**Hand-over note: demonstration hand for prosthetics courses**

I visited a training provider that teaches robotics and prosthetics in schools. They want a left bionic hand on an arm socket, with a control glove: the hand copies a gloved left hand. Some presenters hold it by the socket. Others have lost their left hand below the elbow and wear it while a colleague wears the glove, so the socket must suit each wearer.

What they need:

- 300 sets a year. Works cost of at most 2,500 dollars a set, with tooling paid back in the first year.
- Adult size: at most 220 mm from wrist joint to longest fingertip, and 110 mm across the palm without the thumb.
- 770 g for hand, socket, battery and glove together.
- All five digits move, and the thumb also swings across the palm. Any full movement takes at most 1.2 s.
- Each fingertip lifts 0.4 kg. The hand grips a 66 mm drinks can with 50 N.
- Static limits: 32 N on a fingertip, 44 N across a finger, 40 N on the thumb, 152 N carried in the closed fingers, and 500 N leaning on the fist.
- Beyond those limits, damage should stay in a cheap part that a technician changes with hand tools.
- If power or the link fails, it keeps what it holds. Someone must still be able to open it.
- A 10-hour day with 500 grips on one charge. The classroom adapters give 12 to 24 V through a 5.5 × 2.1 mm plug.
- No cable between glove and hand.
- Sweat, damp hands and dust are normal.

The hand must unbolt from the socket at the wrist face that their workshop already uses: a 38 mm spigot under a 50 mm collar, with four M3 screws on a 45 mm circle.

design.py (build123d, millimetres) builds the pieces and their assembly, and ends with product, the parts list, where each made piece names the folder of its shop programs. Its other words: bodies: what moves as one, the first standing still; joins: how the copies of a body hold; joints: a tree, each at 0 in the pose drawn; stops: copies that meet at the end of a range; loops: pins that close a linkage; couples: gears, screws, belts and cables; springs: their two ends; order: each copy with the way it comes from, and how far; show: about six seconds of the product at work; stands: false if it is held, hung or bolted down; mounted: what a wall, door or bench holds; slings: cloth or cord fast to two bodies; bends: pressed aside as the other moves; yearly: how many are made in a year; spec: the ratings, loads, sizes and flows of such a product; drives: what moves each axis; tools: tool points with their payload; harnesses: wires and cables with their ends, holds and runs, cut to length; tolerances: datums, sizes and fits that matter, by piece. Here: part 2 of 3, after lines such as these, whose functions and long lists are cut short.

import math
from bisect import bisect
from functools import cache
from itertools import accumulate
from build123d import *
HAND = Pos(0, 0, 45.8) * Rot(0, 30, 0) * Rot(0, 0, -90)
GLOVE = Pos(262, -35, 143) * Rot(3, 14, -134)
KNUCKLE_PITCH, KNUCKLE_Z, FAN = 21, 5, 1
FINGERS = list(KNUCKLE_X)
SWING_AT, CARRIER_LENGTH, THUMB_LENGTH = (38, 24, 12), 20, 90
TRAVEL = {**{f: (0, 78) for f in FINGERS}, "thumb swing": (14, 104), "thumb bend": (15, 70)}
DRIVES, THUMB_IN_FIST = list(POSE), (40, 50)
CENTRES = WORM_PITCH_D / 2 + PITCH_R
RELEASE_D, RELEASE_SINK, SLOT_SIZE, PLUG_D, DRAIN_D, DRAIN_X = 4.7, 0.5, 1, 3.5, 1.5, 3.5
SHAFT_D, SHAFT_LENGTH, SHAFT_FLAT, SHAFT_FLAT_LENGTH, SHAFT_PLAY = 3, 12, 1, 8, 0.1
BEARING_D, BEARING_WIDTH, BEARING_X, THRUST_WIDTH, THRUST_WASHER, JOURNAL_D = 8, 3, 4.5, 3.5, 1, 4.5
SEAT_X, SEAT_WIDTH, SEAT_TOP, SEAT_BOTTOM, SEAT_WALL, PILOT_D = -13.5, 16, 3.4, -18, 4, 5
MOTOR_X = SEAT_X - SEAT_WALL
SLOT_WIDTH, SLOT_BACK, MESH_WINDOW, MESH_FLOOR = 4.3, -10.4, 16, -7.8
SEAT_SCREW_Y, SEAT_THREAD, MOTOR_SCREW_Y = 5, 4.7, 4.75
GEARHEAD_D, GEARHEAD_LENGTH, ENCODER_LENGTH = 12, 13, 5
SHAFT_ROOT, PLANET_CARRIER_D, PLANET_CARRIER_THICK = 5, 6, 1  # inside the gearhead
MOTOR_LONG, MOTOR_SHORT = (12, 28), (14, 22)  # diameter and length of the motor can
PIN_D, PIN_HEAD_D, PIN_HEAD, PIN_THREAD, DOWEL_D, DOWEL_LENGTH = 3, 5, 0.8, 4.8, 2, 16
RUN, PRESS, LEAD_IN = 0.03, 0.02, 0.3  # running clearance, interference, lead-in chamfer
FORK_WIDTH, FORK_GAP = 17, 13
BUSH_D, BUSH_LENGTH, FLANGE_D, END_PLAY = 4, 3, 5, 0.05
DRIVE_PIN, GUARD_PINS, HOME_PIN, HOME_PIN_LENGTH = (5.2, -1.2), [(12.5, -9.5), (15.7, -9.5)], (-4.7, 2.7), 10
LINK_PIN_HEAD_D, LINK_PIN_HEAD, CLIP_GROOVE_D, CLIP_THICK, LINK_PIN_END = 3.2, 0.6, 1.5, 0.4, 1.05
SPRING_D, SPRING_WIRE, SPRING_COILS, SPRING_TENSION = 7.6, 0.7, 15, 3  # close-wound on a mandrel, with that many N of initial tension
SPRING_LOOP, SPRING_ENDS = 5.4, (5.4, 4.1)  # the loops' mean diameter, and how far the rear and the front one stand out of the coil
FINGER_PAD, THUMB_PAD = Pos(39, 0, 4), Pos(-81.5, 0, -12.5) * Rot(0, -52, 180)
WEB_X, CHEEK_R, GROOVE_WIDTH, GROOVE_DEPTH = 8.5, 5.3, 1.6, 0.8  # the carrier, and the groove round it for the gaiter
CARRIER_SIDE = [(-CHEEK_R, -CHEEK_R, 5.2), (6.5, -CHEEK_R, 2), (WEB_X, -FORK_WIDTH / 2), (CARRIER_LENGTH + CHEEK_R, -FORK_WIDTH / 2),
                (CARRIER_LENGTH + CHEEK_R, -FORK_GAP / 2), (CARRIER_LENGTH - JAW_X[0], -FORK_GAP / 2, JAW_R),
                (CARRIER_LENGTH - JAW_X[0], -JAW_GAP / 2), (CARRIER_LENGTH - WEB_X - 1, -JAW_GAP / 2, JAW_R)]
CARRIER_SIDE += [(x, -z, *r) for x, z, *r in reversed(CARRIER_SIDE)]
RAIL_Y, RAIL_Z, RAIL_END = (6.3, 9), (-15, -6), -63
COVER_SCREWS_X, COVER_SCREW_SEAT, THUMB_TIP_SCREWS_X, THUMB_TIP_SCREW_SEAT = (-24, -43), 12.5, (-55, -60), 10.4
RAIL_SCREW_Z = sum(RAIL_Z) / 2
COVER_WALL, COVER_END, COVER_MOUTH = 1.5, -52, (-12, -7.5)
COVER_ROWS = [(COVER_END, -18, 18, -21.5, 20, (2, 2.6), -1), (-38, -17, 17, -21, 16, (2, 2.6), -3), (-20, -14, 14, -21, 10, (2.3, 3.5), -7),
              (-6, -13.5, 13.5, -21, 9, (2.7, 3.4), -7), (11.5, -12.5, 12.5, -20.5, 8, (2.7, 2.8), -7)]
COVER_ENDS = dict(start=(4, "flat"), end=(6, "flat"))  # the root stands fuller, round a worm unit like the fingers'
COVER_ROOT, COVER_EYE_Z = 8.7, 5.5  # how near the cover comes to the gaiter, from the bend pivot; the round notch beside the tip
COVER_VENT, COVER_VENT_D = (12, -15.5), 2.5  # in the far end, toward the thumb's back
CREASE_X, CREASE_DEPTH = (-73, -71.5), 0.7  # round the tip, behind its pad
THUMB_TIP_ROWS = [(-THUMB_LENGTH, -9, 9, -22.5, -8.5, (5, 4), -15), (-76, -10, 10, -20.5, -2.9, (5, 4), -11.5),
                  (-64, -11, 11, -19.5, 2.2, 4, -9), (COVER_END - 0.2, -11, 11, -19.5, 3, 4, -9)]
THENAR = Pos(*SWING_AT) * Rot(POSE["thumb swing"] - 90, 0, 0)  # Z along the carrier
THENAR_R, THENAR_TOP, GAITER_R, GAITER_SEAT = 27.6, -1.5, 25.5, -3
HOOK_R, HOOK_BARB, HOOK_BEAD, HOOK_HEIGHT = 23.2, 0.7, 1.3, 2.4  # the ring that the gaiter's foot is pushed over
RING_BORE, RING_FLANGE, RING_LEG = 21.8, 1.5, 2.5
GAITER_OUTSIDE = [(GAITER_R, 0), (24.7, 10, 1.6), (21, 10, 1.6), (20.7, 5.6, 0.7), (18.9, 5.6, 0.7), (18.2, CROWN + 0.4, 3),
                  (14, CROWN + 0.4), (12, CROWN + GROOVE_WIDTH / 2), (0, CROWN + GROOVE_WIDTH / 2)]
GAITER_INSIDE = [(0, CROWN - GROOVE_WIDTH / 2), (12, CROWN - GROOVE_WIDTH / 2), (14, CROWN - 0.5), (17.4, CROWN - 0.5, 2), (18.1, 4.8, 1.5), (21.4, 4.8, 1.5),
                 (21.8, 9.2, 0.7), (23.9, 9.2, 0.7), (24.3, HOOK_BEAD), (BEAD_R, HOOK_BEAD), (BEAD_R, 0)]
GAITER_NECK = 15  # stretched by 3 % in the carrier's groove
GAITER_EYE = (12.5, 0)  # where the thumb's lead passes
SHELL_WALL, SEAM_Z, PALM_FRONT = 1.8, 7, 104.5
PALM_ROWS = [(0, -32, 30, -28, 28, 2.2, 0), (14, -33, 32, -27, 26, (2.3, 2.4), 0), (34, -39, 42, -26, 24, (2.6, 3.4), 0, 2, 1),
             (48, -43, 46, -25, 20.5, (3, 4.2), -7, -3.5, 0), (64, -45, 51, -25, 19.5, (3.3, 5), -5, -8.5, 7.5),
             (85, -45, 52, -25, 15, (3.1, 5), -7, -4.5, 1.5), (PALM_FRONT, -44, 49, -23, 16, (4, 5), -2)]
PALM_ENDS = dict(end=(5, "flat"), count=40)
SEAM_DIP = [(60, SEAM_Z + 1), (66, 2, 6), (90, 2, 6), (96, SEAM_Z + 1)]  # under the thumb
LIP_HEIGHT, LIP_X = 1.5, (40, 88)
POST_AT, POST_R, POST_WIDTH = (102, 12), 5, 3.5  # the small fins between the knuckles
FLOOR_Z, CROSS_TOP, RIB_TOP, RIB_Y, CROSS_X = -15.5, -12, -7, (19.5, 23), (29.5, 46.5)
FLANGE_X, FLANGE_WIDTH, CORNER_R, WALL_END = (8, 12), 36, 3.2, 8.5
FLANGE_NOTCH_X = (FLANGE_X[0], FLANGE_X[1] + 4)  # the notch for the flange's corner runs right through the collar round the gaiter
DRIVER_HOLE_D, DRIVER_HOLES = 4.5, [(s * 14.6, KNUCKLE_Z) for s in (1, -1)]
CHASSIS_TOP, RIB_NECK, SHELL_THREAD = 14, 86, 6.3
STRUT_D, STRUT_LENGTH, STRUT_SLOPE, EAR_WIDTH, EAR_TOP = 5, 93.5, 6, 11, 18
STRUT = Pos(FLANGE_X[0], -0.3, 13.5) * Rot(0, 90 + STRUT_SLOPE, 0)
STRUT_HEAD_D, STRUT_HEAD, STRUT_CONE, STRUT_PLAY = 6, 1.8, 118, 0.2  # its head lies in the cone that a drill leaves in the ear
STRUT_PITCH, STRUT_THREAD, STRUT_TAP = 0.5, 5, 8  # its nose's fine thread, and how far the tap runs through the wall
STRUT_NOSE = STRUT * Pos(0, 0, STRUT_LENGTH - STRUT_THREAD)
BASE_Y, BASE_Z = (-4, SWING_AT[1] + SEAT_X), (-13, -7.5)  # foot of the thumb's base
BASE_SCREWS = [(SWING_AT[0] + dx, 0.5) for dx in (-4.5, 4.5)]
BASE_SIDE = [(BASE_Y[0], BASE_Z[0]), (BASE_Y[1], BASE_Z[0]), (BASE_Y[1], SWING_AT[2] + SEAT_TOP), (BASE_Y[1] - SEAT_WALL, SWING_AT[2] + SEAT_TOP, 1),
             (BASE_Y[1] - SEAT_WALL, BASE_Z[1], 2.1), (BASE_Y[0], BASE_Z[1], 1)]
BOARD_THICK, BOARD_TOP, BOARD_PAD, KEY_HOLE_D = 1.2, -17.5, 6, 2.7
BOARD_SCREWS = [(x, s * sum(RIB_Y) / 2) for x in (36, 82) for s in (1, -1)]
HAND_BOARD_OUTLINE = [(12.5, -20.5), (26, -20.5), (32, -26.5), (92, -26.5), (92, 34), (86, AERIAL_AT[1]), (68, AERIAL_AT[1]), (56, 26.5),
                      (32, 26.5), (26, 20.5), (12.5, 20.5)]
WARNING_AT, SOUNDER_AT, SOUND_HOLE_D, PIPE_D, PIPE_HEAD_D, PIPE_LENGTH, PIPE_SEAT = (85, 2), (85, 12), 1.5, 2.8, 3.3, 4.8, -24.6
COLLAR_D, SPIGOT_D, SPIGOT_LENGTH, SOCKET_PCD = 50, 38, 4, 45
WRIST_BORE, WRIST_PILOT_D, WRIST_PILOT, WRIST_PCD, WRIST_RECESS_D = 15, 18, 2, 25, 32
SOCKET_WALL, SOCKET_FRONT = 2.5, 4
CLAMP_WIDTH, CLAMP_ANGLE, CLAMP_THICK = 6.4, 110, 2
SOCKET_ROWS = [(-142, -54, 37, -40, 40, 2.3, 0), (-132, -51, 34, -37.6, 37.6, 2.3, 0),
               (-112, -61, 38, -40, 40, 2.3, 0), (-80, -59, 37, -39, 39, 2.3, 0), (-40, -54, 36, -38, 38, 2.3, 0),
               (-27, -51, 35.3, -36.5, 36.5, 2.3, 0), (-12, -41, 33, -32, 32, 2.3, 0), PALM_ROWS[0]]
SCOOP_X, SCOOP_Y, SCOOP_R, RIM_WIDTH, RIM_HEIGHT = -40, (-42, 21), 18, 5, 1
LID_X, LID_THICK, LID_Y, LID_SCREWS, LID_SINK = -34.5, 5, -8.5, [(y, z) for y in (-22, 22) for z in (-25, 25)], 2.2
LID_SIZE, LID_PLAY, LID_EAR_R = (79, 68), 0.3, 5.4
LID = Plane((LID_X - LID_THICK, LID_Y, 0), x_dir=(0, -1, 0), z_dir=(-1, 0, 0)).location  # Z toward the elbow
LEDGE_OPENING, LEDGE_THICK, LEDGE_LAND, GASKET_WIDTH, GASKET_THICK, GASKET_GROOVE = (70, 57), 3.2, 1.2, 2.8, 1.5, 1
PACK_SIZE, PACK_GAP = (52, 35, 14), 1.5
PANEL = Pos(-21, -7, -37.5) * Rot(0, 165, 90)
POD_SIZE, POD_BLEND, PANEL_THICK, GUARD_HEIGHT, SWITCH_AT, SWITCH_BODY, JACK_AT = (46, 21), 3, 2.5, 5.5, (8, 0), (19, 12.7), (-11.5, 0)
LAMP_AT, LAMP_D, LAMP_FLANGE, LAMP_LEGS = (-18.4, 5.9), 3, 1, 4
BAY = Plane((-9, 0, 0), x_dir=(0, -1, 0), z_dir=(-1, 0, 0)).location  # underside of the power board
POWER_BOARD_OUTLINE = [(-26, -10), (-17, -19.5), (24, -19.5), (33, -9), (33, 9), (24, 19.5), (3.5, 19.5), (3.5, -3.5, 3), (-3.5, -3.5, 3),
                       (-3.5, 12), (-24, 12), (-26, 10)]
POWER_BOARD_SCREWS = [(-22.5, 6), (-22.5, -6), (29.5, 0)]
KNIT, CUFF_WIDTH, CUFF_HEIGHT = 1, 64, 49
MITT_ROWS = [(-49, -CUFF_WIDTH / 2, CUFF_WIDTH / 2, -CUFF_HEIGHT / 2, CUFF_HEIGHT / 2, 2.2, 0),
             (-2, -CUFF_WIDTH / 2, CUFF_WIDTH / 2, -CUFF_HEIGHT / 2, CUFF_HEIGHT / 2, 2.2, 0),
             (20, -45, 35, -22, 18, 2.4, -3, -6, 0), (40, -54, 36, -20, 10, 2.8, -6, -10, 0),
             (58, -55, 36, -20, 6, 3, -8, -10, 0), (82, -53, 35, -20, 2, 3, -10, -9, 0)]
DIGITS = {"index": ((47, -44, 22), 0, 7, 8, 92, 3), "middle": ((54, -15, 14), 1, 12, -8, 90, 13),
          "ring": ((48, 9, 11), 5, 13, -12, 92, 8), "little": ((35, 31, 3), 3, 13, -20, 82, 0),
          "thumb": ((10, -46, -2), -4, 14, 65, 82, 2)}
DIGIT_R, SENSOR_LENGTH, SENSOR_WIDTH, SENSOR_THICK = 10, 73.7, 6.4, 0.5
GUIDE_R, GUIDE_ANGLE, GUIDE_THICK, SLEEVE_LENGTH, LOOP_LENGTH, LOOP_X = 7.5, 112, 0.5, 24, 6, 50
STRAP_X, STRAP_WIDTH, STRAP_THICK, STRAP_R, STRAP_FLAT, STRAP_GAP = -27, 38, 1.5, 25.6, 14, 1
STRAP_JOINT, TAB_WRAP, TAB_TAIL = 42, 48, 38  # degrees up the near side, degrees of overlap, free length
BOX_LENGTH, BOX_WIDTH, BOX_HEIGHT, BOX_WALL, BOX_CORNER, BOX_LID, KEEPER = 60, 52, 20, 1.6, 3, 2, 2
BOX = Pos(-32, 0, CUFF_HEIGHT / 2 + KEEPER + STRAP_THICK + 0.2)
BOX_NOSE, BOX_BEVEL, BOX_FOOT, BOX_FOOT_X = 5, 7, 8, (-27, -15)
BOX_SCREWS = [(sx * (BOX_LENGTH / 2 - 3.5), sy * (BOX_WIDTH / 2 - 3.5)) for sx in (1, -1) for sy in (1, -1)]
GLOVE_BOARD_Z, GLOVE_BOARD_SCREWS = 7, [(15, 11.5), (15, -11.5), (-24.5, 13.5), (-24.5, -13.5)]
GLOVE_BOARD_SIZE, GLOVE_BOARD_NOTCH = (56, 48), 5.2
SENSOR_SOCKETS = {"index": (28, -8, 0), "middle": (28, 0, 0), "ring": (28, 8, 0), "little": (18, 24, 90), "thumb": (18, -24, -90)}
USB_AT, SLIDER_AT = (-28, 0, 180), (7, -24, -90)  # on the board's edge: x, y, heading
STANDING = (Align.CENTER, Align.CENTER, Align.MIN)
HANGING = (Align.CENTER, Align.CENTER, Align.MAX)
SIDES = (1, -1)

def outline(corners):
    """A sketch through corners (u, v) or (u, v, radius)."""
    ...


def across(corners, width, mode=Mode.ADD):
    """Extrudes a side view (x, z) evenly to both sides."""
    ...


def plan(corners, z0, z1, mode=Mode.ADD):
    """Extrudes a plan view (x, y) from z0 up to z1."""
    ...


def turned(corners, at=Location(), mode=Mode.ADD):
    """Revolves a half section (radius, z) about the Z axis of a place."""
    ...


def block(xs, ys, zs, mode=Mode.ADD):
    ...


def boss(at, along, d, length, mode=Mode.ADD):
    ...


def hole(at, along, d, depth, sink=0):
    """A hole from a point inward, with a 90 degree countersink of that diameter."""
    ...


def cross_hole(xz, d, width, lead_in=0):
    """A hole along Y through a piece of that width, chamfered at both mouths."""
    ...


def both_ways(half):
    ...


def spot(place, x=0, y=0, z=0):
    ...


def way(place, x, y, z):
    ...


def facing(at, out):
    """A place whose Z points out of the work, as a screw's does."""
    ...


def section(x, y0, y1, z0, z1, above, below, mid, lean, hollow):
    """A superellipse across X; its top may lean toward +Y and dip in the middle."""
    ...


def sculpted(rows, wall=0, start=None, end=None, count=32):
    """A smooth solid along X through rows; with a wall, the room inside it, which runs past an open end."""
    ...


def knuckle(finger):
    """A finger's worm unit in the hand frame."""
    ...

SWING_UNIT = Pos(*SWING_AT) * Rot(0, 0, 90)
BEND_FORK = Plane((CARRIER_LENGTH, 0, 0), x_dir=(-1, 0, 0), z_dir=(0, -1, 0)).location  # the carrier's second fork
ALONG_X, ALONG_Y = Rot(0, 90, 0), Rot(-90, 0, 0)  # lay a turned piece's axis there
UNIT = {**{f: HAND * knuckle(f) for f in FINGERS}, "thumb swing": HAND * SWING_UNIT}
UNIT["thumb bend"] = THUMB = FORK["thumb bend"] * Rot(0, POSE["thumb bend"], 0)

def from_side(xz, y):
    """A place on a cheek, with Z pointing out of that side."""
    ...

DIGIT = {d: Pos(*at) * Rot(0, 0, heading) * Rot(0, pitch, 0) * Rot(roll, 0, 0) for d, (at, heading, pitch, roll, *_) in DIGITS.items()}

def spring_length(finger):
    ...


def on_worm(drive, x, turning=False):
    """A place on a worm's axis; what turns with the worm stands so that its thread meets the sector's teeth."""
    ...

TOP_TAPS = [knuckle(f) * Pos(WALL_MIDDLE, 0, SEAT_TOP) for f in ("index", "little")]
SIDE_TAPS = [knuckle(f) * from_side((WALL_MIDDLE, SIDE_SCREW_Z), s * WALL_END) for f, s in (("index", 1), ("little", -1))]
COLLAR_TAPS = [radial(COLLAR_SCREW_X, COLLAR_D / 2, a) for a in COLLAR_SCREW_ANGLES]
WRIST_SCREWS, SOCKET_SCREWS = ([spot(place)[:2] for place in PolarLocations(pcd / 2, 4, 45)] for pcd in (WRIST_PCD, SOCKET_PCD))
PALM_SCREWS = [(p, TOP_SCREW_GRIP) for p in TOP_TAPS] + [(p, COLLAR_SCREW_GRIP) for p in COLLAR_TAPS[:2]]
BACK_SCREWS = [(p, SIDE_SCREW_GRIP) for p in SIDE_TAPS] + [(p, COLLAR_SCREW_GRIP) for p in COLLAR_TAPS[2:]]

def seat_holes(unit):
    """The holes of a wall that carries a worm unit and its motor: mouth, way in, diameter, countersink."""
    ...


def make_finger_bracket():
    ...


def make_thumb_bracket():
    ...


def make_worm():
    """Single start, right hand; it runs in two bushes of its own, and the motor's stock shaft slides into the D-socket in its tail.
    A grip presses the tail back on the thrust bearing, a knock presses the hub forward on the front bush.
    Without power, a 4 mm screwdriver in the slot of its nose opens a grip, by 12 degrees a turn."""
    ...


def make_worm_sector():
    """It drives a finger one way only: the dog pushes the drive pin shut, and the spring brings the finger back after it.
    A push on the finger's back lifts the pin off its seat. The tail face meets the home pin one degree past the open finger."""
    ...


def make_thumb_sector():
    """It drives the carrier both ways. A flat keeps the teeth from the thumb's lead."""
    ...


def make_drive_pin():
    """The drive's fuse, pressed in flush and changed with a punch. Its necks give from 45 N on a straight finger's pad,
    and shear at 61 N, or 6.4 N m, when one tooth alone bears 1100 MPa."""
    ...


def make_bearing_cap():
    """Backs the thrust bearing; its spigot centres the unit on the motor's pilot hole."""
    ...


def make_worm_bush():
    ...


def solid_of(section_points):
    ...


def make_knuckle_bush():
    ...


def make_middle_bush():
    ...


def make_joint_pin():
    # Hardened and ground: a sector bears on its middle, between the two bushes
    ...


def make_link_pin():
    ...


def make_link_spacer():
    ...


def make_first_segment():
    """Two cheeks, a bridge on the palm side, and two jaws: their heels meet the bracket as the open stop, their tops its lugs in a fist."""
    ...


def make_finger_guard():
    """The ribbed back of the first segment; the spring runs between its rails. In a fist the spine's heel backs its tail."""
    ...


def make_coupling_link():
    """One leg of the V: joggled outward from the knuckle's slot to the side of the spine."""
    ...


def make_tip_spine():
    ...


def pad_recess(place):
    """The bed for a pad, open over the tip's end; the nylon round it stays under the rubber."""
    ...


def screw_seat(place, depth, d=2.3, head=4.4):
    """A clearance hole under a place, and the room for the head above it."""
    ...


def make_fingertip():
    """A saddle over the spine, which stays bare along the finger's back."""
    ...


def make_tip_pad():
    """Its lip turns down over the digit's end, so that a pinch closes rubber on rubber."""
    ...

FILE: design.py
def spring(length):
    r, wire, coil = SPRING_LOOP / 2, SPRING_WIRE / 2, (SPRING_D - SPRING_WIRE) / 2
    rear, front = SPRING_ENDS
    with BuildPart() as part:
        boss((0, 0, rear), (0, 0, 1), SPRING_D, length - rear - front)
        hole((0, 0, 0), (0, 0, 1), SPRING_D - 2 * SPRING_WIRE, length)
        for z, inward, leg in ((r + wire, 1, rear - r), (length - r - wire, -1, r - front)):
            with BuildSketch(Plane.XZ), Locations((0, z)):
                Circle(r + wire)
                Circle(r - wire, mode=Mode.SUBTRACT)
                Polygon(*[(r - 0.3, 0), (r + 0.3, 0), (coil + 0.3, leg), (coil - 0.3, leg)][::inward], align=None)
            extrude(amount=wire, both=True)
    return part.part


def make_finger_spring():
    """From the drive pin to the links' front pin, it pulls the finger open onto its sector, palm down too: with 4 N when straight and 10 N in a fist."""
    return spring(spring_length("index"))


def make_finger_spring_stretched():
    """The same spring as it sits in a curled finger."""
    return spring(spring_length("middle"))


# ================================================================ thumb
def make_thumb_carrier():
    """Two like forks back to back, a quarter turn apart, with a groove between them for the gaiter's neck."""
    with BuildPart() as part:
        across(CARRIER_SIDE, FORK_WIDTH + 2)
        extrude(BEND_FORK * (Plane.XZ * outline(CARRIER_SIDE)), FORK_WIDTH, both=True, mode=Mode.INTERSECT)
        with BuildSketch(Plane.YZ.offset(CARRIER_LENGTH / 2)):
            Rectangle(2 * FORK_WIDTH, 2 * FORK_WIDTH)
            Rectangle(FORK_WIDTH - 2 * GROOVE_DEPTH, FORK_WIDTH - 2 * GROOVE_DEPTH, mode=Mode.SUBTRACT)
        extrude(amount=GROOVE_WIDTH / 2, both=True, mode=Mode.SUBTRACT)
        with Locations(Location(), BEND_FORK):
            cross_hole((0, 0), PIN_D, FORK_WIDTH, LEAD_IN)
            cross_hole(DRIVE_PIN, DOWEL_D, FORK_WIDTH)
    return part.part


def thumb_body_plan():
    inner, outer = RAIL_Y
    half = [(SEAT_X, outer), (RAIL_END, outer, 1), (RAIL_END, inner), (MOTOR_X - 6, inner), (MOTOR_X - 4, inner + 1, 1.6), (MOTOR_X, inner + 1, 1.55)]
    return half + [(x, -y, *r) for x, y, *r in reversed(half)]


def make_thumb_body():
    """The seat of the bend unit, with a rail along each side of its motor."""
    with BuildPart() as part:
        block((MOTOR_X, SEAT_X), both_ways(RAIL_Y[1]), (SEAT_BOTTOM, SEAT_TOP))
        plan(thumb_body_plan(), *RAIL_Z)
        for at, along, d, sink in seat_holes(Location()):
            hole(at, along, d, SEAT_WALL, sink)
        for x in COVER_SCREWS_X + THUMB_TIP_SCREWS_X:
            cross_hole((x, RAIL_SCREW_Z), 2, 2 * RAIL_Y[1])
    return part.part


def thumb_room(x0, x1):
    """Cuts the way for motor, rails and lead."""
    hole((x0, 0, -CENTRES), (1, 0, 0), GEARHEAD_D + 0.8, x1 - x0)
    block((x0, x1), both_ways(RAIL_Y[1] + 0.1), (RAIL_Z[0] - 0.15, RAIL_Z[1] + 0.15), Mode.SUBTRACT)
    block((x0, x1), both_ways(3.5), (-CENTRES, 1.2), Mode.SUBTRACT)


@cache
def make_thumb_cover_outer():
    with BuildPart() as part:
        add(sculpted(COVER_ROWS, **COVER_ENDS))
        with BuildPart(mode=Mode.SUBTRACT):
            add(sculpted(COVER_ROWS, COVER_WALL, **COVER_ENDS))
            for x in COVER_SCREWS_X:
                hole((x, RAIL_Y[1], RAIL_SCREW_Z), (0, 1, 0), 7, 15)  # leaves a boss
        split(bisect_by=Plane.XZ.offset(-0.1), keep=Keep.BOTTOM)
        block((COVER_MOUTH[0], 20), both_ways(FORK_WIDTH / 2 + 0.5), (COVER_MOUTH[1], 15), Mode.SUBTRACT)  # mouth for the carrier
        for bend in TRAVEL["thumb bend"]:  # the root stays above the gaiter's crown
            with Locations(Rot(0, -bend, 0)):
                block((COVER_ROOT, 25), (-20, 20), (-25, 25), Mode.SUBTRACT)
        thumb_room(COVER_END - 1, COVER_END + 3)
        hole((COVER_END, 0, COVER_EYE_Z), (1, 0, 0), 4, 3)
        hole((COVER_END, *COVER_VENT), (1, 0, 0), COVER_VENT_D, 3.5)
        for x in COVER_SCREWS_X:
            screw_seat(from_side((x, RAIL_SCREW_Z), COVER_SCREW_SEAT), 5)
    return part.part


def make_thumb_cover_inner():
    with BuildPart() as part:
        add(make_thumb_cover_outer())
        mirror(about=Plane.XZ, mode=Mode.REPLACE)
    return part.part


def make_thumb_tip():
    with BuildPart() as part:
        add(sculpted(THUMB_TIP_ROWS, start=(4, "flat")))
        with BuildPart(mode=Mode.SUBTRACT):  # crease
            block(CREASE_X, (-20, 20), (-30, 10))
            add(sculpted(THUMB_TIP_ROWS, CREASE_DEPTH), mode=Mode.SUBTRACT)
        thumb_room(RAIL_END - 1.2, COVER_END)
        pad_recess(THUMB_PAD)
        for x in THUMB_TIP_SCREWS_X:
            for s in SIDES:
                screw_seat(from_side((x, RAIL_SCREW_Z), s * THUMB_TIP_SCREW_SEAT), 3)
    return part.part


def gaiter_openings():
    with BuildSketch() as sketch:
        Rectangle(GAITER_NECK, GAITER_NECK)
        with Locations(GAITER_EYE):
            Circle(2.5)
    return sketch.sketch


def make_thumb_gaiter():
    """A boot with a rolling fold: the bead of its foot hooks under the barb of its ring, and its thick neck lies in the carrier's groove."""
    with BuildPart() as part:
        turned(GAITER_OUTSIDE + GAITER_INSIDE)
        extrude(gaiter_openings(), GAITER_OUTSIDE[-1][1], mode=Mode.SUBTRACT)
    return part.part


def make_gaiter_ring():
    """Carries the gaiter's foot on the thumb's base, so that the shells come on and off past it. Its leg is keyed on the heads of the bracket's screws."""
    wall, ring = BASE_Y[1] - SEAT_WALL, THENAR * Pos(0, 0, GAITER_SEAT)
    with BuildPart() as part:
        leg = outline([(wall, 8.3), (wall, 18.2), (1, 21.7), (1, 19), (wall - RING_LEG, 16), (wall - RING_LEG, 8.3)])
        extrude(Plane.YZ.offset(SWING_AT[0]) * leg, SEAT_WIDTH / 2 + 1, both=True)
        boss(spot(ring), way(ring, 0, 0, -1), 2 * HOOK_R + 0.8, 20, Mode.INTERSECT)
        turned(solid_of([(GAITER_R, -RING_FLANGE), (GAITER_R, 0), (HOOK_R, 0), (HOOK_R, HOOK_BEAD), (HOOK_R + HOOK_BARB, HOOK_BEAD),
                         (HOOK_R + HOOK_BARB, HOOK_HEIGHT - HOOK_BARB), (HOOK_R - 0.4, HOOK_HEIGHT)]), ring)
        hole(spot(ring, z=-RING_FLANGE), way(ring, 0, 0, 1), 2 * RING_BORE, 10)
        for y, size in ((-SEAT_SCREW_Y, 4.8), (0, 2.3), (SEAT_SCREW_Y, 4.8)):
            hole(spot(SWING_UNIT, MOTOR_X, y), (0, -1, 0), size, RING_LEG)
    return part.part


# ================================================================ palm
def wall_line(x):
    """The front or rear face of the chassis' wall in plan, from the index finger to the little one."""
    step = KNUCKLE_PITCH / 2 - 1.2
    line = [(*spot(knuckle(f), x, s * step)[:2], CORNER_R) for f in FINGERS for s in SIDES]
    return [tuple(spot(knuckle("index"), x, WALL_END)[:2]), *line[1:-1], tuple(spot(knuckle("little"), x, -WALL_END)[:2])]


def wall_meets(y):
    """The rounded corner where a rib's side meets the wall's rear face."""
    line = wall_line(MOTOR_X)
    a, b = next((a, b) for a, b in zip(line, line[1:]) if b[1] <= y <= a[1])
    return (a[0] + (b[0] - a[0]) * (y - a[1]) / (b[1] - a[1]), y, CORNER_R)


def chassis_plans():
    """The wall, the frame round its outside, the bay between the ribs, and the two windows in its floor."""
    front, rear, (inner, outer) = wall_line(SEAT_X), wall_line(MOTOR_X), RIB_Y
    frame = [*front, rear[-1], wall_meets(0.8 - outer), (RIB_NECK, -outer, 10), (FLANGE_X[0], -outer, 3), (FLANGE_X[0], outer, 3),
             (RIB_NECK, outer, 10), wall_meets(outer - 0.8), rear[0]]
    near = [(x, s * inner, CORNER_R) for x, s in ((FLANGE_X[1], 1), (CROSS_X[0], 1), (CROSS_X[0], -1), (FLANGE_X[1], -1))]
    far = [(CROSS_X[1], inner, CORNER_R), (RIB_NECK, inner, 10), wall_meets(inner - 0.5), *rear[3:5], wall_meets(0.5 - inner),
           (RIB_NECK, -inner, 10), (CROSS_X[1], -inner, CORNER_R)]
    return front + rear[::-1], frame, [near[0], *far[1:-1], near[-1]], [near, far]


def tapped(place, d, core, depth):
    hole(spot(place, z=1), way(place, 0, 0, -1), d, depth + 1)
    hole(spot(place), way(place, 0, 0, -1), core, depth + 1)


def strut_seat(d):
    """The place (radius, z) at that diameter on the cone in which the strut's head meets its seat."""
    return d / 2, STRUT_HEAD + (STRUT_HEAD_D - d) / 2 / math.tan(math.radians(STRUT_CONE / 2))


def make_chassis():
    """A frame of two ribs between the wrist flange and the fingers' wall, with a cross bar for the thumb's base."""
    wall, frame, bay, windows = chassis_plans()
    seat = STRUT_HEAD_D + STRUT_PLAY
    with BuildPart() as part:
        plan(frame, FLOOR_Z, RIB_TOP)
        plan(bay, CROSS_TOP, RIB_TOP, Mode.SUBTRACT)
        for window in windows:
            plan(window, FLOOR_Z, CROSS_TOP, Mode.SUBTRACT)
        plan(wall, RIB_TOP, KNUCKLE_Z + SEAT_TOP)
        block(CROSS_X, (BASE_Y[0] - END_PLAY, BASE_Y[1] + END_PLAY), (BASE_Z[0], CROSS_TOP), Mode.SUBTRACT)
        for at in BASE_SCREWS:
            hole((*at, FLOOR_Z), (0, 0, 1), 3.4, 5)
        block(FLANGE_X, both_ways(FLANGE_WIDTH / 2), (RIB_TOP, CHASSIS_TOP))
        block(FLANGE_X, both_ways(EAR_WIDTH / 2), (CHASSIS_TOP, EAR_TOP))
        turned([(0, -1), (seat / 2, -1), strut_seat(seat), strut_seat(0)], STRUT, Mode.SUBTRACT)
        hole(spot(STRUT), way(STRUT, 0, 0, 1), STRUT_D + STRUT_PLAY, 5)
        hole(spot(STRUT_NOSE), way(STRUT, 0, 0, 1), STRUT_D, STRUT_TAP)
        for x, y in BOARD_SCREWS:
            block((x - BOARD_PAD / 2, x + BOARD_PAD / 2), [math.copysign(v, y) for v in RIB_Y], (BOARD_TOP, FLOOR_Z))
            tapped(facing((x, y, BOARD_TOP), (0, 0, -1)), 2, 1.6, SHELL_THREAD)
        for unit in [*map(knuckle, FINGERS), SWING_UNIT]:
            for at, along, d, sink in seat_holes(unit):
                hole(at, along, d, SEAT_WALL + 0.5, sink)
        hole((FLANGE_X[0], 0, 0), (1, 0, 0), WRIST_PILOT_D, 5, WRIST_PILOT_D + 1)
        for y, z in WRIST_SCREWS:
            hole((FLANGE_X[0], y, z), (1, 0, 0), 3, 5)
        for y, z in DRIVER_HOLES:  # through these and the wrist's bore a straight driver reaches the screws of the middle and ring fingers
            hole((FLANGE_X[0], y, z), (1, 0, 0), DRIVER_HOLE_D, 5)
        for place in TOP_TAPS + SIDE_TAPS:
            tapped(place, 2, 1.6, SHELL_THREAD)
    return part.part


STRUT_CROWN = [(d / 2, d / 2 * math.tan(math.radians(STRUT_SLOPE))) for d in (SLOT_SIZE / 2, STRUT_HEAD_D)]
STRUT_SECTION = [*STRUT_CROWN, strut_seat(STRUT_HEAD_D), strut_seat(STRUT_D), (STRUT_D / 2, STRUT_LENGTH - LEAD_IN), (STRUT_D / 2 - LEAD_IN, STRUT_LENGTH)]

def make_palm_strut():
    """The frame's upper chord, screwed into the fingers' wall until its head just seats, and set in threadlocker.
    A load on the fingers pulls the head into its seat; leaning on the fist presses its crown, coned to the strut's slope, on the wrist adapter."""
    with BuildPart() as part:
        turned(solid_of(STRUT_SECTION))
        block(both_ways(SLOT_SIZE / 2), both_ways(STRUT_D), (0, SLOT_SIZE), Mode.SUBTRACT)
    return part.part


def make_thumb_base():
    """An angle that carries the swing unit and its motor."""
    with BuildPart() as part:
        extrude(Plane.YZ.offset(CROSS_X[0]) * outline(BASE_SIDE), CROSS_X[1] - CROSS_X[0], dir=(1, 0, 0))
        for at, along, d, sink in seat_holes(SWING_UNIT):
            hole(at, along, d, SEAT_WALL + 0.5, sink)
        hole(spot(SWING_UNIT, MOTOR_X), (0, 1, 0), 2, SEAT_WALL)  # for the gaiter's ring
        for at in BASE_SCREWS:
            hole((*at, BASE_Z[0]), (0, 0, 1), 3, 7)
    return part.part


def make_wrist_adapter():
    collar, spigot, pilot, top = COLLAR_D / 2, SPIGOT_D / 2, (WRIST_PILOT_D - RUN) / 2, FLANGE_X[0]
    with BuildPart() as part:
        turned([(0, -SPIGOT_LENGTH), (spigot - 1, -SPIGOT_LENGTH), (spigot, 1 - SPIGOT_LENGTH), (spigot, 0), (collar, 0), (collar, top - 0.5),
                (collar - 0.5, top), (pilot, top), (pilot, top + WRIST_PILOT - 0.5), (pilot - 0.5, top + WRIST_PILOT), (0, top + WRIST_PILOT)], ALONG_X)
        hole((-SPIGOT_LENGTH, 0, 0), (1, 0, 0), WRIST_RECESS_D, SPIGOT_LENGTH)
        hole((0, 0, 0), (1, 0, 0), WRIST_BORE, 20)
        for y, z in WRIST_SCREWS:
            hole((0, y, z), (1, 0, 0), 3.4, top)
        for y, z in SOCKET_SCREWS:
            hole((0, y, z), (1, 0, 0), 3, top)
        for place in COLLAR_TAPS:
            tapped(place, 2, 1.6, SHELL_THREAD)
    return part.part


def make_cable_bush():
    """Lines the wrist's bore; slits leave four arms, whose barbs snap over the pilot."""
    r, length = WRIST_BORE / 2 - 0.15, FLANGE_X[0] + WRIST_PILOT + 0.2
    with BuildPart() as part:
        turned(solid_of([(r, -length - 1.8), (r + 0.55, -length - 0.4), (r + 0.55, -length), (r, -length), (r, 0), (r + 1.4, 0), (r + 1.4, 1.2)]))
        Hole(r - 1)
        with Locations((0, 0, -1)), PolarLocations(0, 2, 45, 180):
            Box(2 * WRIST_BORE, 2.5, 2 * length, align=HANGING, mode=Mode.SUBTRACT)
    return part.part


@cache
def palm_skin():
    """Both shells in one, before they are parted at the seam."""
    with BuildPart() as part:
        add(sculpted(PALM_ROWS, **PALM_ENDS))
        turned([(0, -14), (18, -14), (THENAR_R, -6, 6), (THENAR_R, THENAR_TOP, 0.8), (0, THENAR_TOP)], THENAR)  # ball of the thumb
        for k in (-1, 0, 1):
            boss((POST_AT[0], k * KNUCKLE_PITCH - POST_WIDTH / 2, POST_AT[1] + 0.2), (0, 1, 0), 2 * POST_R, POST_WIDTH)
        with BuildPart(mode=Mode.SUBTRACT):
            add(sculpted(PALM_ROWS, SHELL_WALL, **PALM_ENDS))
            split(bisect_by=Plane.YZ.offset(FLANGE_X[0] - 0.2))  # leaves a ring round the collar
            for place in TOP_TAPS + SIDE_TAPS:
                hole(spot(place), way(place, 0, 0, 1), 7, 12)  # leaves a boss
            hole(spot(THENAR, z=GAITER_SEAT - RING_FLANGE), way(THENAR, 0, 0, 1), 2 * THENAR_R - 0.2, 20)  # leaves a collar round the gaiter's ring
        hole((-1, 0, 0), (1, 0, 0), COLLAR_D + 0.2, 10)
        block(FLANGE_NOTCH_X, both_ways(FLANGE_WIDTH / 2 + 0.4), (0, CHASSIS_TOP + 0.4), Mode.SUBTRACT)
        turned(solid_of([(18, -8.5), (GAITER_R + 0.3, -RING_FLANGE - 0.4), (GAITER_R + 0.3, 25)]), THENAR * Pos(0, 0, GAITER_SEAT), Mode.SUBTRACT)
        with Locations(*map(knuckle, FINGERS)):
            block((SEAT_X - 0.3, 5), both_ways(SEAT_WIDTH / 2 + 0.3), (SEAT_BOTTOM - 0.3, SEAT_TOP + 0.3), Mode.SUBTRACT)
            block((SLOT_BACK + 0.3, 5), both_ways(FORK_GAP / 2 + 0.3), (0, 15), Mode.SUBTRACT)
        for place, grip in PALM_SCREWS + BACK_SCREWS:
            screw_seat(place * Pos(0, 0, grip), grip + 1)
    return part.part


def above_seam():
    """The seam dips along the thumb's side, so that the back shell passes the board's wing."""
    with BuildPart() as part:
        block((-5, 120), (-70, 70), (SEAM_Z, 50))
        extrude(Plane.XZ.offset(-20) * outline(SEAM_DIP), 50, dir=(0, 1, 0))
    return part.part


def make_palm_shell():
    """Open toward the thumb, and clear of the gaiter's ring from below: it lifts, and slides off sideways."""
    with BuildPart() as part:
        add(palm_skin())
        add(above_seam(), mode=Mode.INTERSECT)
        with BuildSketch(Plane(THENAR).offset(GAITER_SEAT - RING_FLANGE)):
            Circle(GAITER_R + 0.2)
        extrude(amount=10, dir=(0, 0, -1), mode=Mode.SUBTRACT)
    return part.part


def make_back_shell():
    with BuildPart() as part:
        add(palm_skin())
        add(above_seam(), mode=Mode.SUBTRACT)
        for wall, zs in ((SHELL_WALL / 2, (SEAM_Z - 2.5, SEAM_Z - 0.2)), (SHELL_WALL + 0.2, (SEAM_Z - 0.2, SEAM_Z + LIP_HEIGHT))):
            with BuildPart():  # root and blade of the lip that locates the palm shell
                block(LIP_X, (-25, -60), zs)
                add(sculpted(PALM_ROWS, wall, **PALM_ENDS), mode=Mode.INTERSECT)
                add(sculpted(PALM_ROWS, SHELL_WALL + 1.4, **PALM_ENDS), mode=Mode.SUBTRACT)
        block((-1, FLANGE_X[0]), both_ways(COLLAR_D / 2 + 0.15), (-1, 10), Mode.SUBTRACT)  # passes the collar
        block((CROSS_X[1], 70), (20, 37.5), (-6, 10), Mode.SUBTRACT)  # passes the index finger's motor
        screw_seat(facing((*WARNING_AT, PIPE_SEAT), (0, 0, -1)), PIPE_LENGTH, PIPE_D + 0.1, PIPE_HEAD_D + 0.3)
        hole((*SOUNDER_AT, BOARD_TOP), (0, 0, -1), SOUND_HOLE_D, 10)
    return part.part


def make_hand_board():
    with BuildPart() as part:
        plan(HAND_BOARD_OUTLINE, 0, BOARD_THICK)
        with Locations(*BOARD_SCREWS):
            Hole(1.1)
        with Locations(*BASE_SCREWS):  # a hexagon key reaches the thumb's screws through the board
            Hole(KEY_HOLE_D / 2)
    return part.part


# ================================================================ arm socket
def scoop(grow=0):
    y0, y1 = SCOOP_Y[0] - grow, SCOOP_Y[1] + grow
    return [(-150, y0 - 2.5), (SCOOP_X + grow, y0, SCOOP_R + grow), (SCOOP_X + grow, y1, SCOOP_R + grow), (-150, y1 + 2.5)]


def ledge_opening(grow=0):
    """The mouth of the battery bay: an oval, less an ear round each of the lid's screws."""
    with BuildSketch() as sketch:
        SlotOverall(*(size + 2 * grow for size in LEDGE_OPENING))
        rim = sketch.wire()
        with Locations(*LID_SCREWS):
            Circle(LID_EAR_R - grow, mode=Mode.SUBTRACT)
        fillet([v for v in sketch.vertices(Select.LAST) if rim.distance_to(v) < 0.01], 1.5 + grow)
    return sketch.sketch


def gasket_blank(play=0, holes=True):
    with BuildSketch() as sketch:
        SlotOverall(*(size + 2 * (LEDGE_LAND + GASKET_WIDTH + play) for size in LEDGE_OPENING))
        add(ledge_opening(LEDGE_LAND - play), mode=Mode.SUBTRACT)
        if holes:
            with Locations(*LID_SCREWS):
                Circle(1.25, mode=Mode.SUBTRACT)
    return sketch.sketch


def lid_face(grow=0):
    y, z = (size / 2 + grow for size in LID_SIZE)
    return Face(section(LID_X, LID_Y - y, LID_Y + y, -z, z, 2.3, 2.3, 0, 0, 0))


def make_arm_socket():
    """A flared cup, scooped out on the palm side, with the battery bay in its narrow end. Each is sintered to its wearer's rows."""
    ledge, (pod_length, pod_width) = LID * Pos(0, 0, -LID_THICK), POD_SIZE
    with BuildPart() as part:
        add(sculpted(SOCKET_ROWS))
        with BuildPart():  # raised rim
            add(sculpted(SOCKET_ROWS, -RIM_HEIGHT))
            plan(scoop(RIM_WIDTH), 5, 50, Mode.INTERSECT)
            split(bisect_by=Plane.YZ.offset(SOCKET_ROWS[0][0]))
        with BuildSketch(Plane(PANEL)):
            RectangleRounded(pod_length, pod_width, 4)
        extrude(amount=-14, taper=-12)
        fillet(part.edges(Select.NEW), POD_BLEND)
        with BuildPart(mode=Mode.SUBTRACT):  # the room and the pod's inside, less the front wall, the lid's ledge and the board's posts
            add(sculpted(SOCKET_ROWS, SOCKET_WALL))
            with BuildSketch(Plane(PANEL).offset(-PANEL_THICK)):
                RectangleRounded(pod_length - 5, pod_width - 5, 2.1)
            extrude(amount=-12)
            split(bisect_by=Plane.YZ.offset(-SOCKET_FRONT), keep=Keep.BOTTOM)
            block((LID_X - LID_THICK, LID_X + LEDGE_THICK), (-70, 70), (-70, 70), Mode.SUBTRACT)
            extrude(lid_face(LID_PLAY), LID_THICK, dir=(-1, 0, 0))
            extrude(ledge * ledge_opening(), -LEDGE_THICK)
            for at in POWER_BOARD_SCREWS:
                hole(spot(BAY, *at), (1, 0, 0), 5.4, 8)
        plan(scoop(), 0, 50, Mode.SUBTRACT)
        across([(-147, -12), (-138, 14, 30), (-105, 45), (-147, 45)], 150, Mode.SUBTRACT)  # rounds the wings
        for at in LID_SCREWS:
            boss(spot(ledge, *at), (1, 0, 0), 5.4, 8.8)
            hole(spot(ledge, *at), (1, 0, 0), 1.75, 7.5)
        extrude(ledge * gasket_blank(0.2, holes=False), -GASKET_GROOVE, mode=Mode.SUBTRACT)
        for at in POWER_BOARD_SCREWS:
            hole(spot(BAY, *at), (1, 0, 0), 1.75, 6.1)
        # the fence that keeps knocks off the rocker, and the cut-outs
        with BuildSketch(Plane(PANEL)), Locations(SWITCH_AT):
            RectangleRounded(SWITCH_BODY[0] + 7, SWITCH_BODY[1] + 7, 3)
            Rectangle(SWITCH_BODY[0] + 3, SWITCH_BODY[1] + 3, mode=Mode.SUBTRACT)
        extrude(amount=GUARD_HEIGHT)
        with BuildSketch(Plane(PANEL)):
            with Locations(SWITCH_AT):
                Rectangle(*(size + 0.2 for size in SWITCH_BODY))
            with Locations(JACK_AT):
                Circle(4.1)
            with Locations(LAMP_AT):
                Circle(LAMP_D / 2 + 0.1)
        extrude(amount=-PANEL_THICK, mode=Mode.SUBTRACT)
        # the wrist's screws pass in notches of the bore
        hole((0, 0, 0), (-1, 0, 0), SPIGOT_D + 0.3, SOCKET_FRONT, SPIGOT_D + 1)
        with BuildSketch(Plane.YZ), PolarLocations(0, 2, 45, 180):
            SlotCenterToCenter(SOCKET_PCD, 3.4)
        extrude(amount=-SOCKET_FRONT, mode=Mode.SUBTRACT)
    return part.part


def clamp_blank():
    with BuildSketch() as sketch:
        with BuildLine(mode=Mode.PRIVATE):
            middle = CenterArc((0, 0), SOCKET_PCD / 2, 90 - CLAMP_ANGLE / 2, CLAMP_ANGLE)
        SlotArc(middle, CLAMP_WIDTH)
        with Locations(*map(tuple, SOCKET_SCREWS[:2])):
            Circle(1.6, mode=Mode.SUBTRACT)
    return sketch.sketch


def make_clamp_plate():
    """Spreads two of the wrist's screws over the socket's nylon wall: 8 MPa at 1000 N each."""
    with BuildPart() as part:
        extrude(clamp_blank(), CLAMP_THICK, dir=(0, 0, 1))
    return part.part


def make_battery_lid():
    """The limb's floor: smooth, with sunk screws, and borne all round by the ledge. At 500 N it bears 14 MPa and sags 1, clear of the pack."""
    (length, width, height), inside = PACK_SIZE, Plane(LID).offset(-LID_THICK)
    with BuildPart() as part:
        extrude(lid_face(), LID_THICK, dir=(-1, 0, 0))
        with BuildSketch(inside):  # the cradle's wall keeps the switch's tabs from the pack
            RectangleRounded(length + 3, width + 3, 2.4)
            RectangleRounded(length + 0.6, width + 0.6, 1.2, mode=Mode.SUBTRACT)
            with Locations((0, width / 2)):
                Rectangle(length - 12, 5, mode=Mode.SUBTRACT)
        extrude(amount=2 - height)
        with BuildSketch(inside), GridLocations(length - 7, 1, 2, 1):  # the pack lies on its two ends
            Rectangle(8, width + 1)
        extrude(amount=-PACK_GAP)
        for at in LID_SCREWS:
            screw_seat(LID * Pos(*at, -LID_SINK), LID_THICK - LID_SINK, 2.5, 4.8)
    return part.part


def make_lid_gasket():
    """Closed-cell foam, squeezed by a third; it keeps sweat out of the battery bay. The screws pass through ears of it, into blind bosses."""
    with BuildPart() as part:
        extrude(gasket_blank(), GASKET_THICK)
    return part.part


def make_power_board():
    with BuildPart() as part:
        plan(POWER_BOARD_OUTLINE, 0, BOARD_THICK)
        with Locations(*POWER_BOARD_SCREWS):
            Hole(1.1)
    return part.part


# ================================================================ glove
def digit_rows(length, droop):
    r = DIGIT_R
    return [(-22, -r + 1, r - 1, -2 * r - 4, -6, 2, -r - 5), (0, -r, r, -2 * r - 2, 0, 2, -r), (35, -r, r, -2 * r - 1, 0, (2, 2.4), -r),
            (SENSOR_LENGTH - 6, -r, r, -2 * r + 1, 0, (2, 2.4), -r), (length, -r + 1, r - 1, -2 * r + 2 - droop, -droop, 2.2, -r - droop)]


def glove_form(wall):
    with BuildPart() as part:
        add(sculpted(MITT_ROWS, wall, end=(14, "dome"), count=20))
        for digit, (*_, length, droop) in DIGITS.items():
            add(DIGIT[digit] * sculpted(digit_rows(length, droop), wall, (8, "dome"), (9, "dome"), 28))
    return part.part


def make_glove():
    """A stock knitted glove, as it sits on the hand."""
    with BuildPart() as part:
        add(glove_form(0))
        add(glove_form(KNIT), mode=Mode.SUBTRACT)
    return part.part


def make_flex_sensor():
    half = SENSOR_WIDTH / 2
    with BuildPart() as part:
        plan([(0, -half), (SENSOR_LENGTH, -half, 2.5), (SENSOR_LENGTH, half, 2.5), (0, half)], 0, SENSOR_THICK - 0.1)
        with Locations((SENSOR_LENGTH - 27, 0)), GridLocations(3, 1, 18, 1):  # the ladder of resistive pads
            Box(1.8, SENSOR_WIDTH - 2, SENSOR_THICK, align=STANDING)
    return part.part


GUIDE_Z = SENSOR_THICK - 0.1 - math.sqrt(GUIDE_R ** 2 - SENSOR_WIDTH ** 2 / 4)  # axis of a patch that lies on the sensor's edges


def guide(length):
    """A patch of cloth that arches over a sensor and is sewn down along both edges."""
    with BuildPart() as part:
        with BuildSketch(Plane.XZ.rotated((-GUIDE_ANGLE / 2, 0, 0))), Locations((0, GUIDE_R)):
            Rectangle(length, GUIDE_THICK, align=Align.MIN)
        revolve(axis=Axis.X, revolution_arc=GUIDE_ANGLE)
    return part.part


def make_sensor_sleeve():
    return guide(SLEEVE_LENGTH)


def make_sensor_loop():
    return guide(LOOP_LENGTH)


def make_wrist_strap():
    with BuildPart() as part:
        with BuildSketch(Plane.YZ):
            SlotCenterToCenter(STRAP_FLAT, 2 * (STRAP_R + STRAP_THICK))
            SlotCenterToCenter(STRAP_FLAT, 2 * STRAP_R, mode=Mode.SUBTRACT)
            ends = [Vector(STRAP_FLAT / 2, 0) + Vector(2 * STRAP_R, 0).rotate(Axis.Z, STRAP_JOINT + s * STRAP_GAP) for s in SIDES]
            Polygon((STRAP_FLAT / 2, 0), *ends, align=None, mode=Mode.SUBTRACT)
        extrude(amount=STRAP_WIDTH / 2, both=True)
    return part.part


def make_strap_tab():
    """Hook tape that closes the strap; its free end stands off as a pull tab."""
    r = STRAP_R + STRAP_THICK
    with BuildPart() as part:
        with BuildSketch(), Locations((0, r)):
            Rectangle(STRAP_WIDTH, STRAP_THICK, align=(Align.CENTER, Align.MIN))
        revolve(axis=Axis.X, revolution_arc=TAB_WRAP)
        block(both_ways(STRAP_WIDTH / 2), (r, r + STRAP_THICK), (-TAB_TAIL, 0))
    return part.part


def make_glove_box():
    deck, front, side = GLOVE_BOARD_Z + BOARD_THICK, BOX_LENGTH / 2, BOX_WIDTH / 2
    strap = STRAP_X - BOX.position.X
    with BuildPart() as part:
        with BuildSketch():
            RectangleRounded(BOX_LENGTH, BOX_WIDTH, BOX_CORNER)
        extrude(amount=BOX_HEIGHT)
        offset(amount=-BOX_WALL, openings=part.faces().sort_by(Axis.Z)[-1])
        with BuildPart():  # a sloping nose with bevelled corners hoods the three front plugs
            root, tip = front - BOX_WALL, front + BOX_NOSE
            plan([(root, 0.4 - side), (tip, BOX_BEVEL - side), (tip, side - BOX_BEVEL), (root, side - 0.4)], 0, BOX_HEIGHT)
            across([(front, BOX_HEIGHT), (tip, BOX_HEIGHT - 4), (tip, BOX_HEIGHT)], BOX_WIDTH, Mode.SUBTRACT)
            block((front, tip), both_ways(13), (0, deck + 6), Mode.SUBTRACT)
        for s in SIDES:  # two feet behind the strap straddle the forearm
            foot = outline([(s * side, 0), (s * side, -BOX_FOOT), (s * (side - 2), -BOX_FOOT), (s * (side - 5), 0)])
            extrude(Plane.YZ.offset(BOX_FOOT_X[0]) * foot, BOX_FOOT_X[1] - BOX_FOOT_X[0], dir=(1, 0, 0))
        for screws, height, depth in ((BOX_SCREWS, BOX_HEIGHT, 8.3), (GLOVE_BOARD_SCREWS, GLOVE_BOARD_Z, 6.1)):
            for x, y in screws:
                boss((x, y, 0), (0, 0, 1), 5.4, height)
                hole((x, y, height), (0, 0, -1), 1.75, depth)
        # keeper under the floor, through which the strap runs
        with Locations((strap, 0)):
            Box(STRAP_WIDTH + 5, STRAP_FLAT - 2, KEEPER + STRAP_THICK + 0.2, align=HANGING)
            Box(STRAP_WIDTH + 1, STRAP_FLAT, STRAP_THICK + 0.2, align=HANGING, mode=Mode.SUBTRACT)
        # windows for the sensors' plugs and the charging socket, and a slot for the switch's lever, which stands 1.6 proud
        for (x, y, heading), width, height in [*((at, 6.8, 5.6) for at in SENSOR_SOCKETS.values()), (USB_AT, 11, 5), (SLIDER_AT, 5, BOX_HEIGHT)]:
            with Locations(Pos(x, y, deck) * Rot(0, 0, heading)):
                block((0, 4), both_ways(width / 2), (-0.8, height), Mode.SUBTRACT)
                if (x, y, heading) == USB_AT:  # a groove lets its lip down
                    block((0, 1), both_ways(width / 2), (0, BOX_HEIGHT), Mode.SUBTRACT)
    return part.part


def box_lid_blank():
    with BuildSketch() as sketch:
        RectangleRounded(BOX_LENGTH, BOX_WIDTH, BOX_CORNER)
        with Locations(*BOX_SCREWS):
            Circle(1.25, mode=Mode.SUBTRACT)
    return sketch.sketch


def make_box_lid():
    with BuildPart() as part:
        extrude(box_lid_blank(), BOX_LID)
    return part.part


def glove_board_outline():
    x, y, notch = GLOVE_BOARD_SIZE[0] / 2, GLOVE_BOARD_SIZE[1] / 2, GLOVE_BOARD_NOTCH
    corner = [(x, y - notch), (x - notch, y - notch, 1.5), (x - notch, y)]
    return [(sx * u, sy * v, *r) for sx, sy in ((1, 1), (-1, 1), (-1, -1), (1, -1)) for u, v, *r in corner[::sx * sy]]


def make_glove_board():
    with BuildPart() as part:
        plan(glove_board_outline(), 0, BOARD_THICK)
        with Locations(*GLOVE_BOARD_SCREWS):
            Hole(1.1)
    return part.part


# ================================================================ bought parts
def motor_length(can):
    return GEARHEAD_LENGTH + can[1] + ENCODER_LENGTH


def make_gearmotor(can):
    """Planetary head, coreless motor and encoder cap; the mounting face is z = 0."""
    head, r, end = GEARHEAD_D / 2, can[0] / 2, -motor_length(can)
    with BuildPart() as part:
        turned([(0, 1), ((PILOT_D - RUN) / 2, 1), ((PILOT_D - RUN) / 2, 0), (head, 0), (head, -GEARHEAD_LENGTH), (r - 0.4, -GEARHEAD_LENGTH),
                (r, -GEARHEAD_LENGTH - 0.6), (r, end + ENCODER_LENGTH), (r - 0.3, end + ENCODER_LENGTH), (r - 0.3, end, 0.8), (0, end)])
        hole((0, 0, 1), (0, 0, -1), SHAFT_D, SHAFT_ROOT + 1)
        hole((0, 0, END_PLAY - SHAFT_ROOT), (0, 0, -1), PLANET_CARRIER_D + 0.2, PLANET_CARRIER_THICK + 2 * END_PLAY)
        for s in SIDES:
            hole((0, s * MOTOR_SCREW_Y, 0), (0, 0, -1), 1.6, 3)
    return part.part


def make_motor_shaft():
    with BuildPart() as part:
        boss((0, 0, -SHAFT_ROOT), (0, 0, 1), SHAFT_D - 0.01, SHAFT_LENGTH + SHAFT_ROOT)
        chamfer(part.edges().sort_by(Axis.Z)[-1], 0.15)
        boss((0, 0, -SHAFT_ROOT), (0, 0, -1), PLANET_CARRIER_D, PLANET_CARRIER_THICK)
        block((SHAFT_FLAT, 3), (-3, 3), (SHAFT_LENGTH - SHAFT_FLAT_LENGTH, SHAFT_LENGTH), Mode.SUBTRACT)
    return part.part


def make_ring(bore, d, width):
    with BuildPart() as part:
        Cylinder(d / 2, width, align=STANDING)
        Hole(bore / 2)
    return part.part


def make_screw(d, length, head_d, head, key=0, crown=0.2, point=0.2):
    """A cap or pan screw, with a hexagon socket for that key or else a cross recess."""
    with BuildPart() as part:
        turned([(0, -length), (max(d / 2 - point, 0.2), -length), (d / 2, point - length), (d / 2, 0), (head_d / 2, 0), (head_d / 2, head, crown), (0, head)])
        with BuildSketch(Plane.XY.offset(head)):
            if key:
                RegularPolygon(key / 2, 6, major_radius=False)
            else:
                Rectangle(d, d / 4)
                Rectangle(d / 4, d)
        extrude(amount=-0.55 * head, mode=Mode.SUBTRACT)
    return part.part


def make_motor_screw():
    with BuildPart() as part:
        turned([(0, -6), (0.6, -6), (0.8, -5.8), (0.8, -1), (1.5, -0.3), (1.5, 0), (0, 0)])
        for angle in (0, 90):
            Box(1.4, 0.35, 1, rotation=(0, 0, angle), mode=Mode.SUBTRACT)
    return part.part


def make_dowel(length):
    with BuildPart() as part:
        Cylinder(DOWEL_D / 2, length, align=STANDING)
        chamfer(part.edges().filter_by(GeomType.CIRCLE), 0.2)
    return part.part


def make_worm_plug():
    with BuildPart() as part:
        Sphere(PLUG_D / 2)
    return part.part


def make_light_pipe():
    with BuildPart() as part:
        turned(solid_of([(PIPE_D / 2, -PIPE_LENGTH), (PIPE_D / 2, 0), (PIPE_HEAD_D / 2, 0), (PIPE_HEAD_D / 2, 0.8, 0.6)]))
    return part.part


def make_charge_lamp():
    with BuildPart() as part:
        turned(solid_of([(1.9, 0), (1.9, LAMP_FLANGE), (LAMP_D / 2, LAMP_FLANGE), (LAMP_D / 2, 5.2, 1.4)]))
        with GridLocations(1.27, 1, 3, 1):
            Box(0.5, 0.5, LAMP_LEGS, align=HANGING)
    return part.part


def make_retaining_ring():
    with BuildPart() as part:
        add(make_ring(CLIP_GROOVE_D, 4, CLIP_THICK))
        block((0, 3), both_ways(0.6), (-1, 1), Mode.SUBTRACT)
    return part.part


def make_cell(size):
    with BuildPart() as part:
        Box(*size, align=STANDING)
        fillet(part.edges(), 1.5)
    return part.part


def make_power_switch():
    width, height = SWITCH_BODY
    with BuildPart() as part:
        Box(21, 15, 2, align=STANDING)
        Box(width, height, 11, align=HANGING)
        across([(-8.3, 2), (8.3, 2), (8.3, 5), (-8.3, 3)], 10)
        for s in SIDES:
            block((s * 3.1, s * 3.9), both_ways(2.4), (-17, -11))
            across([(s * width / 2, -PANEL_THICK), (s * (width / 2 + 0.4), -PANEL_THICK), (s * width / 2, -7)], 5)  # catch
    return part.part


def make_charge_jack():
    with BuildPart() as part:
        turned([(0, -13), (3.25, -13), (3.25, -8), (4, -8), (4, 0), (5, 0), (5, 2), (2.8, 2), (2.8, -9), (1, -9), (1, 1), (0, 1)])
    return part.part


def make_jack_nut():
    with BuildPart() as part:
        with BuildSketch():
            RegularPolygon(6.5, 6, major_radius=False)
            Circle(4, mode=Mode.SUBTRACT)
        extrude(amount=4)
    return part.part


# ================================================================ assembly
STRAP = GLOVE * Pos(STRAP_X, 0, STRAP_R - CUFF_HEIGHT / 2)
SHELL_SCREWS = [HAND * place * Pos(0, 0, grip) for place, grip in PALM_SCREWS + BACK_SCREWS]
LAMP = HAND * PANEL * Pos(*LAMP_AT, -PANEL_THICK - LAMP_FLANGE)
PACK = HAND * LID * Pos(0, 0, -LID_THICK - PACK_GAP) * Rot(0, 180, 0)

if __name__ == "__main__":
    finger_bracket, thumb_bracket, worm, sector, cap = make_finger_bracket(), make_thumb_bracket(), make_worm(), make_worm_sector(), make_bearing_cap()
    knuckle_bush, middle_bush, joint_pin, link_pin, spacer = make_knuckle_bush(), make_middle_bush(), make_joint_pin(), make_link_pin(), make_link_spacer()
    segment, guard, link, spine, fingertip, pad = make_first_segment(), make_finger_guard(), make_coupling_link(), make_tip_spine(), make_fingertip(), make_tip_pad()

    short_spring, long_spring = make_finger_spring(), make_finger_spring_stretched()
    long_motor, shaft, dowel, clip = make_gearmotor(MOTOR_LONG), make_motor_shaft(), make_dowel(DOWEL_LENGTH), make_retaining_ring()
    thumb_sector, drive_pin, home_pin, plug = make_thumb_sector(), make_drive_pin(), make_dowel(HOME_PIN_LENGTH), make_worm_plug()
    worm_bush, housing_washer = make_worm_bush(), make_ring(SHAFT_D + 0.2, BEARING_D, THRUST_WASHER)
    shaft_washer = make_ring(SHAFT_D, BEARING_D - 0.2, THRUST_WIDTH - THRUST_WASHER)
    m2x4, m2x6, m2x8 = (make_screw(2, length, 4, 1.6, crown=0.9) for length in (4, 6, 8))
    motor_screw, bracket_screw, wrist_screw = make_motor_screw(), make_screw(2.5, 8, 4.5, 2.5, key=2), make_screw(3, 12, 5.5, 3, key=2.5)
    base_screw, socket_screw = (make_screw(3, length, 5.7, 1.65, key=2, crown=1.4) for length in (8, 12))
    box_screw, lid_screw = (make_screw(2.2, length, 4.2, 1.8, crown=0.8, point=1.7) for length in (6.5, 9.5))
    sensor, sleeve, loop, clamp_plate = make_flex_sensor(), make_sensor_sleeve(), make_sensor_loop(), make_clamp_plate()

    assembly = Compound(children=[
        HAND * make_chassis(),  # Chassis-1
        HAND * STRUT * make_palm_strut(),  # Palm strut-1
        HAND * make_wrist_adapter(),  # Wrist adapter-1
        HAND * facing((0, 0, 0), (-1, 0, 0)) * make_cable_bush(),  # Cable bush-1
        HAND * make_palm_shell(),  # Palm shell-1
        HAND * make_back_shell(),  # Back shell-1
        HAND * facing((*WARNING_AT, PIPE_SEAT), (0, 0, -1)) * make_light_pipe(),  # Light pipe-1
        HAND * make_arm_socket(),  # Arm socket-1
        HAND * make_battery_lid(),  # Battery lid-1
        HAND * Pos(0, 0, BOARD_TOP - BOARD_THICK) * make_hand_board(),  # Hand board-1
        PACK * make_cell(PACK_SIZE),  # Battery pack-1
        HAND * LID * Pos(0, 0, -LID_THICK - GASKET_GROOVE) * make_lid_gasket(),  # Lid gasket-1
        HAND * BAY * make_power_board(),  # Power board-1
        *[HAND * BAY * Pos(*at, BOARD_THICK) * box_screw for at in POWER_BOARD_SCREWS],  # Bay screw
        HAND * PANEL * Pos(*SWITCH_AT) * make_power_switch(),  # Power switch-1
        HAND * PANEL * Pos(*JACK_AT) * make_charge_jack(),  # Charge jack-1
        HAND * PANEL * Pos(*JACK_AT, -PANEL_THICK) * Rot(0, 180, 90) * make_jack_nut(),  # Jack nut-1
        LAMP * make_charge_lamp(),  # Charge lamp-1
        *[HAND * LID * Pos(*at, -LID_SINK) * lid_screw for at in LID_SCREWS],  # Lid screw
        *[HAND * facing((0, y, z), (-1, 0, 0)) * wrist_screw for y, z in WRIST_SCREWS],  # Wrist screw
        *[HAND * facing((x, y, BOARD_TOP - BOARD_THICK), (0, 0, -1)) * m2x6 for x, y in BOARD_SCREWS],  # Board screw
        *[place * m2x8 for place in SHELL_SCREWS],  # Shell screw
        *[HAND * Rot(turn, 0, 0) * Plane.YZ.offset(-SOCKET_FRONT - CLAMP_THICK).location * clamp_plate for turn in (0, 180)],  # Clamp plate
        *[HAND * facing((-SOCKET_FRONT - CLAMP_THICK, y, z), (-1, 0, 0)) * socket_screw for y, z in SOCKET_SCREWS],  # Socket screw

        *[UNIT[f] * finger_bracket for f in FINGERS],  # Finger bracket
        *[UNIT[d] * thumb_bracket for d in DRIVES[4:]],  # Thumb bracket
        *[on_worm(f, MOTOR_X) * long_motor for f in FINGERS],  # Finger motor
        *[on_worm(f, MOTOR_X, True) * shaft for f in FINGERS],  # Finger motor shaft
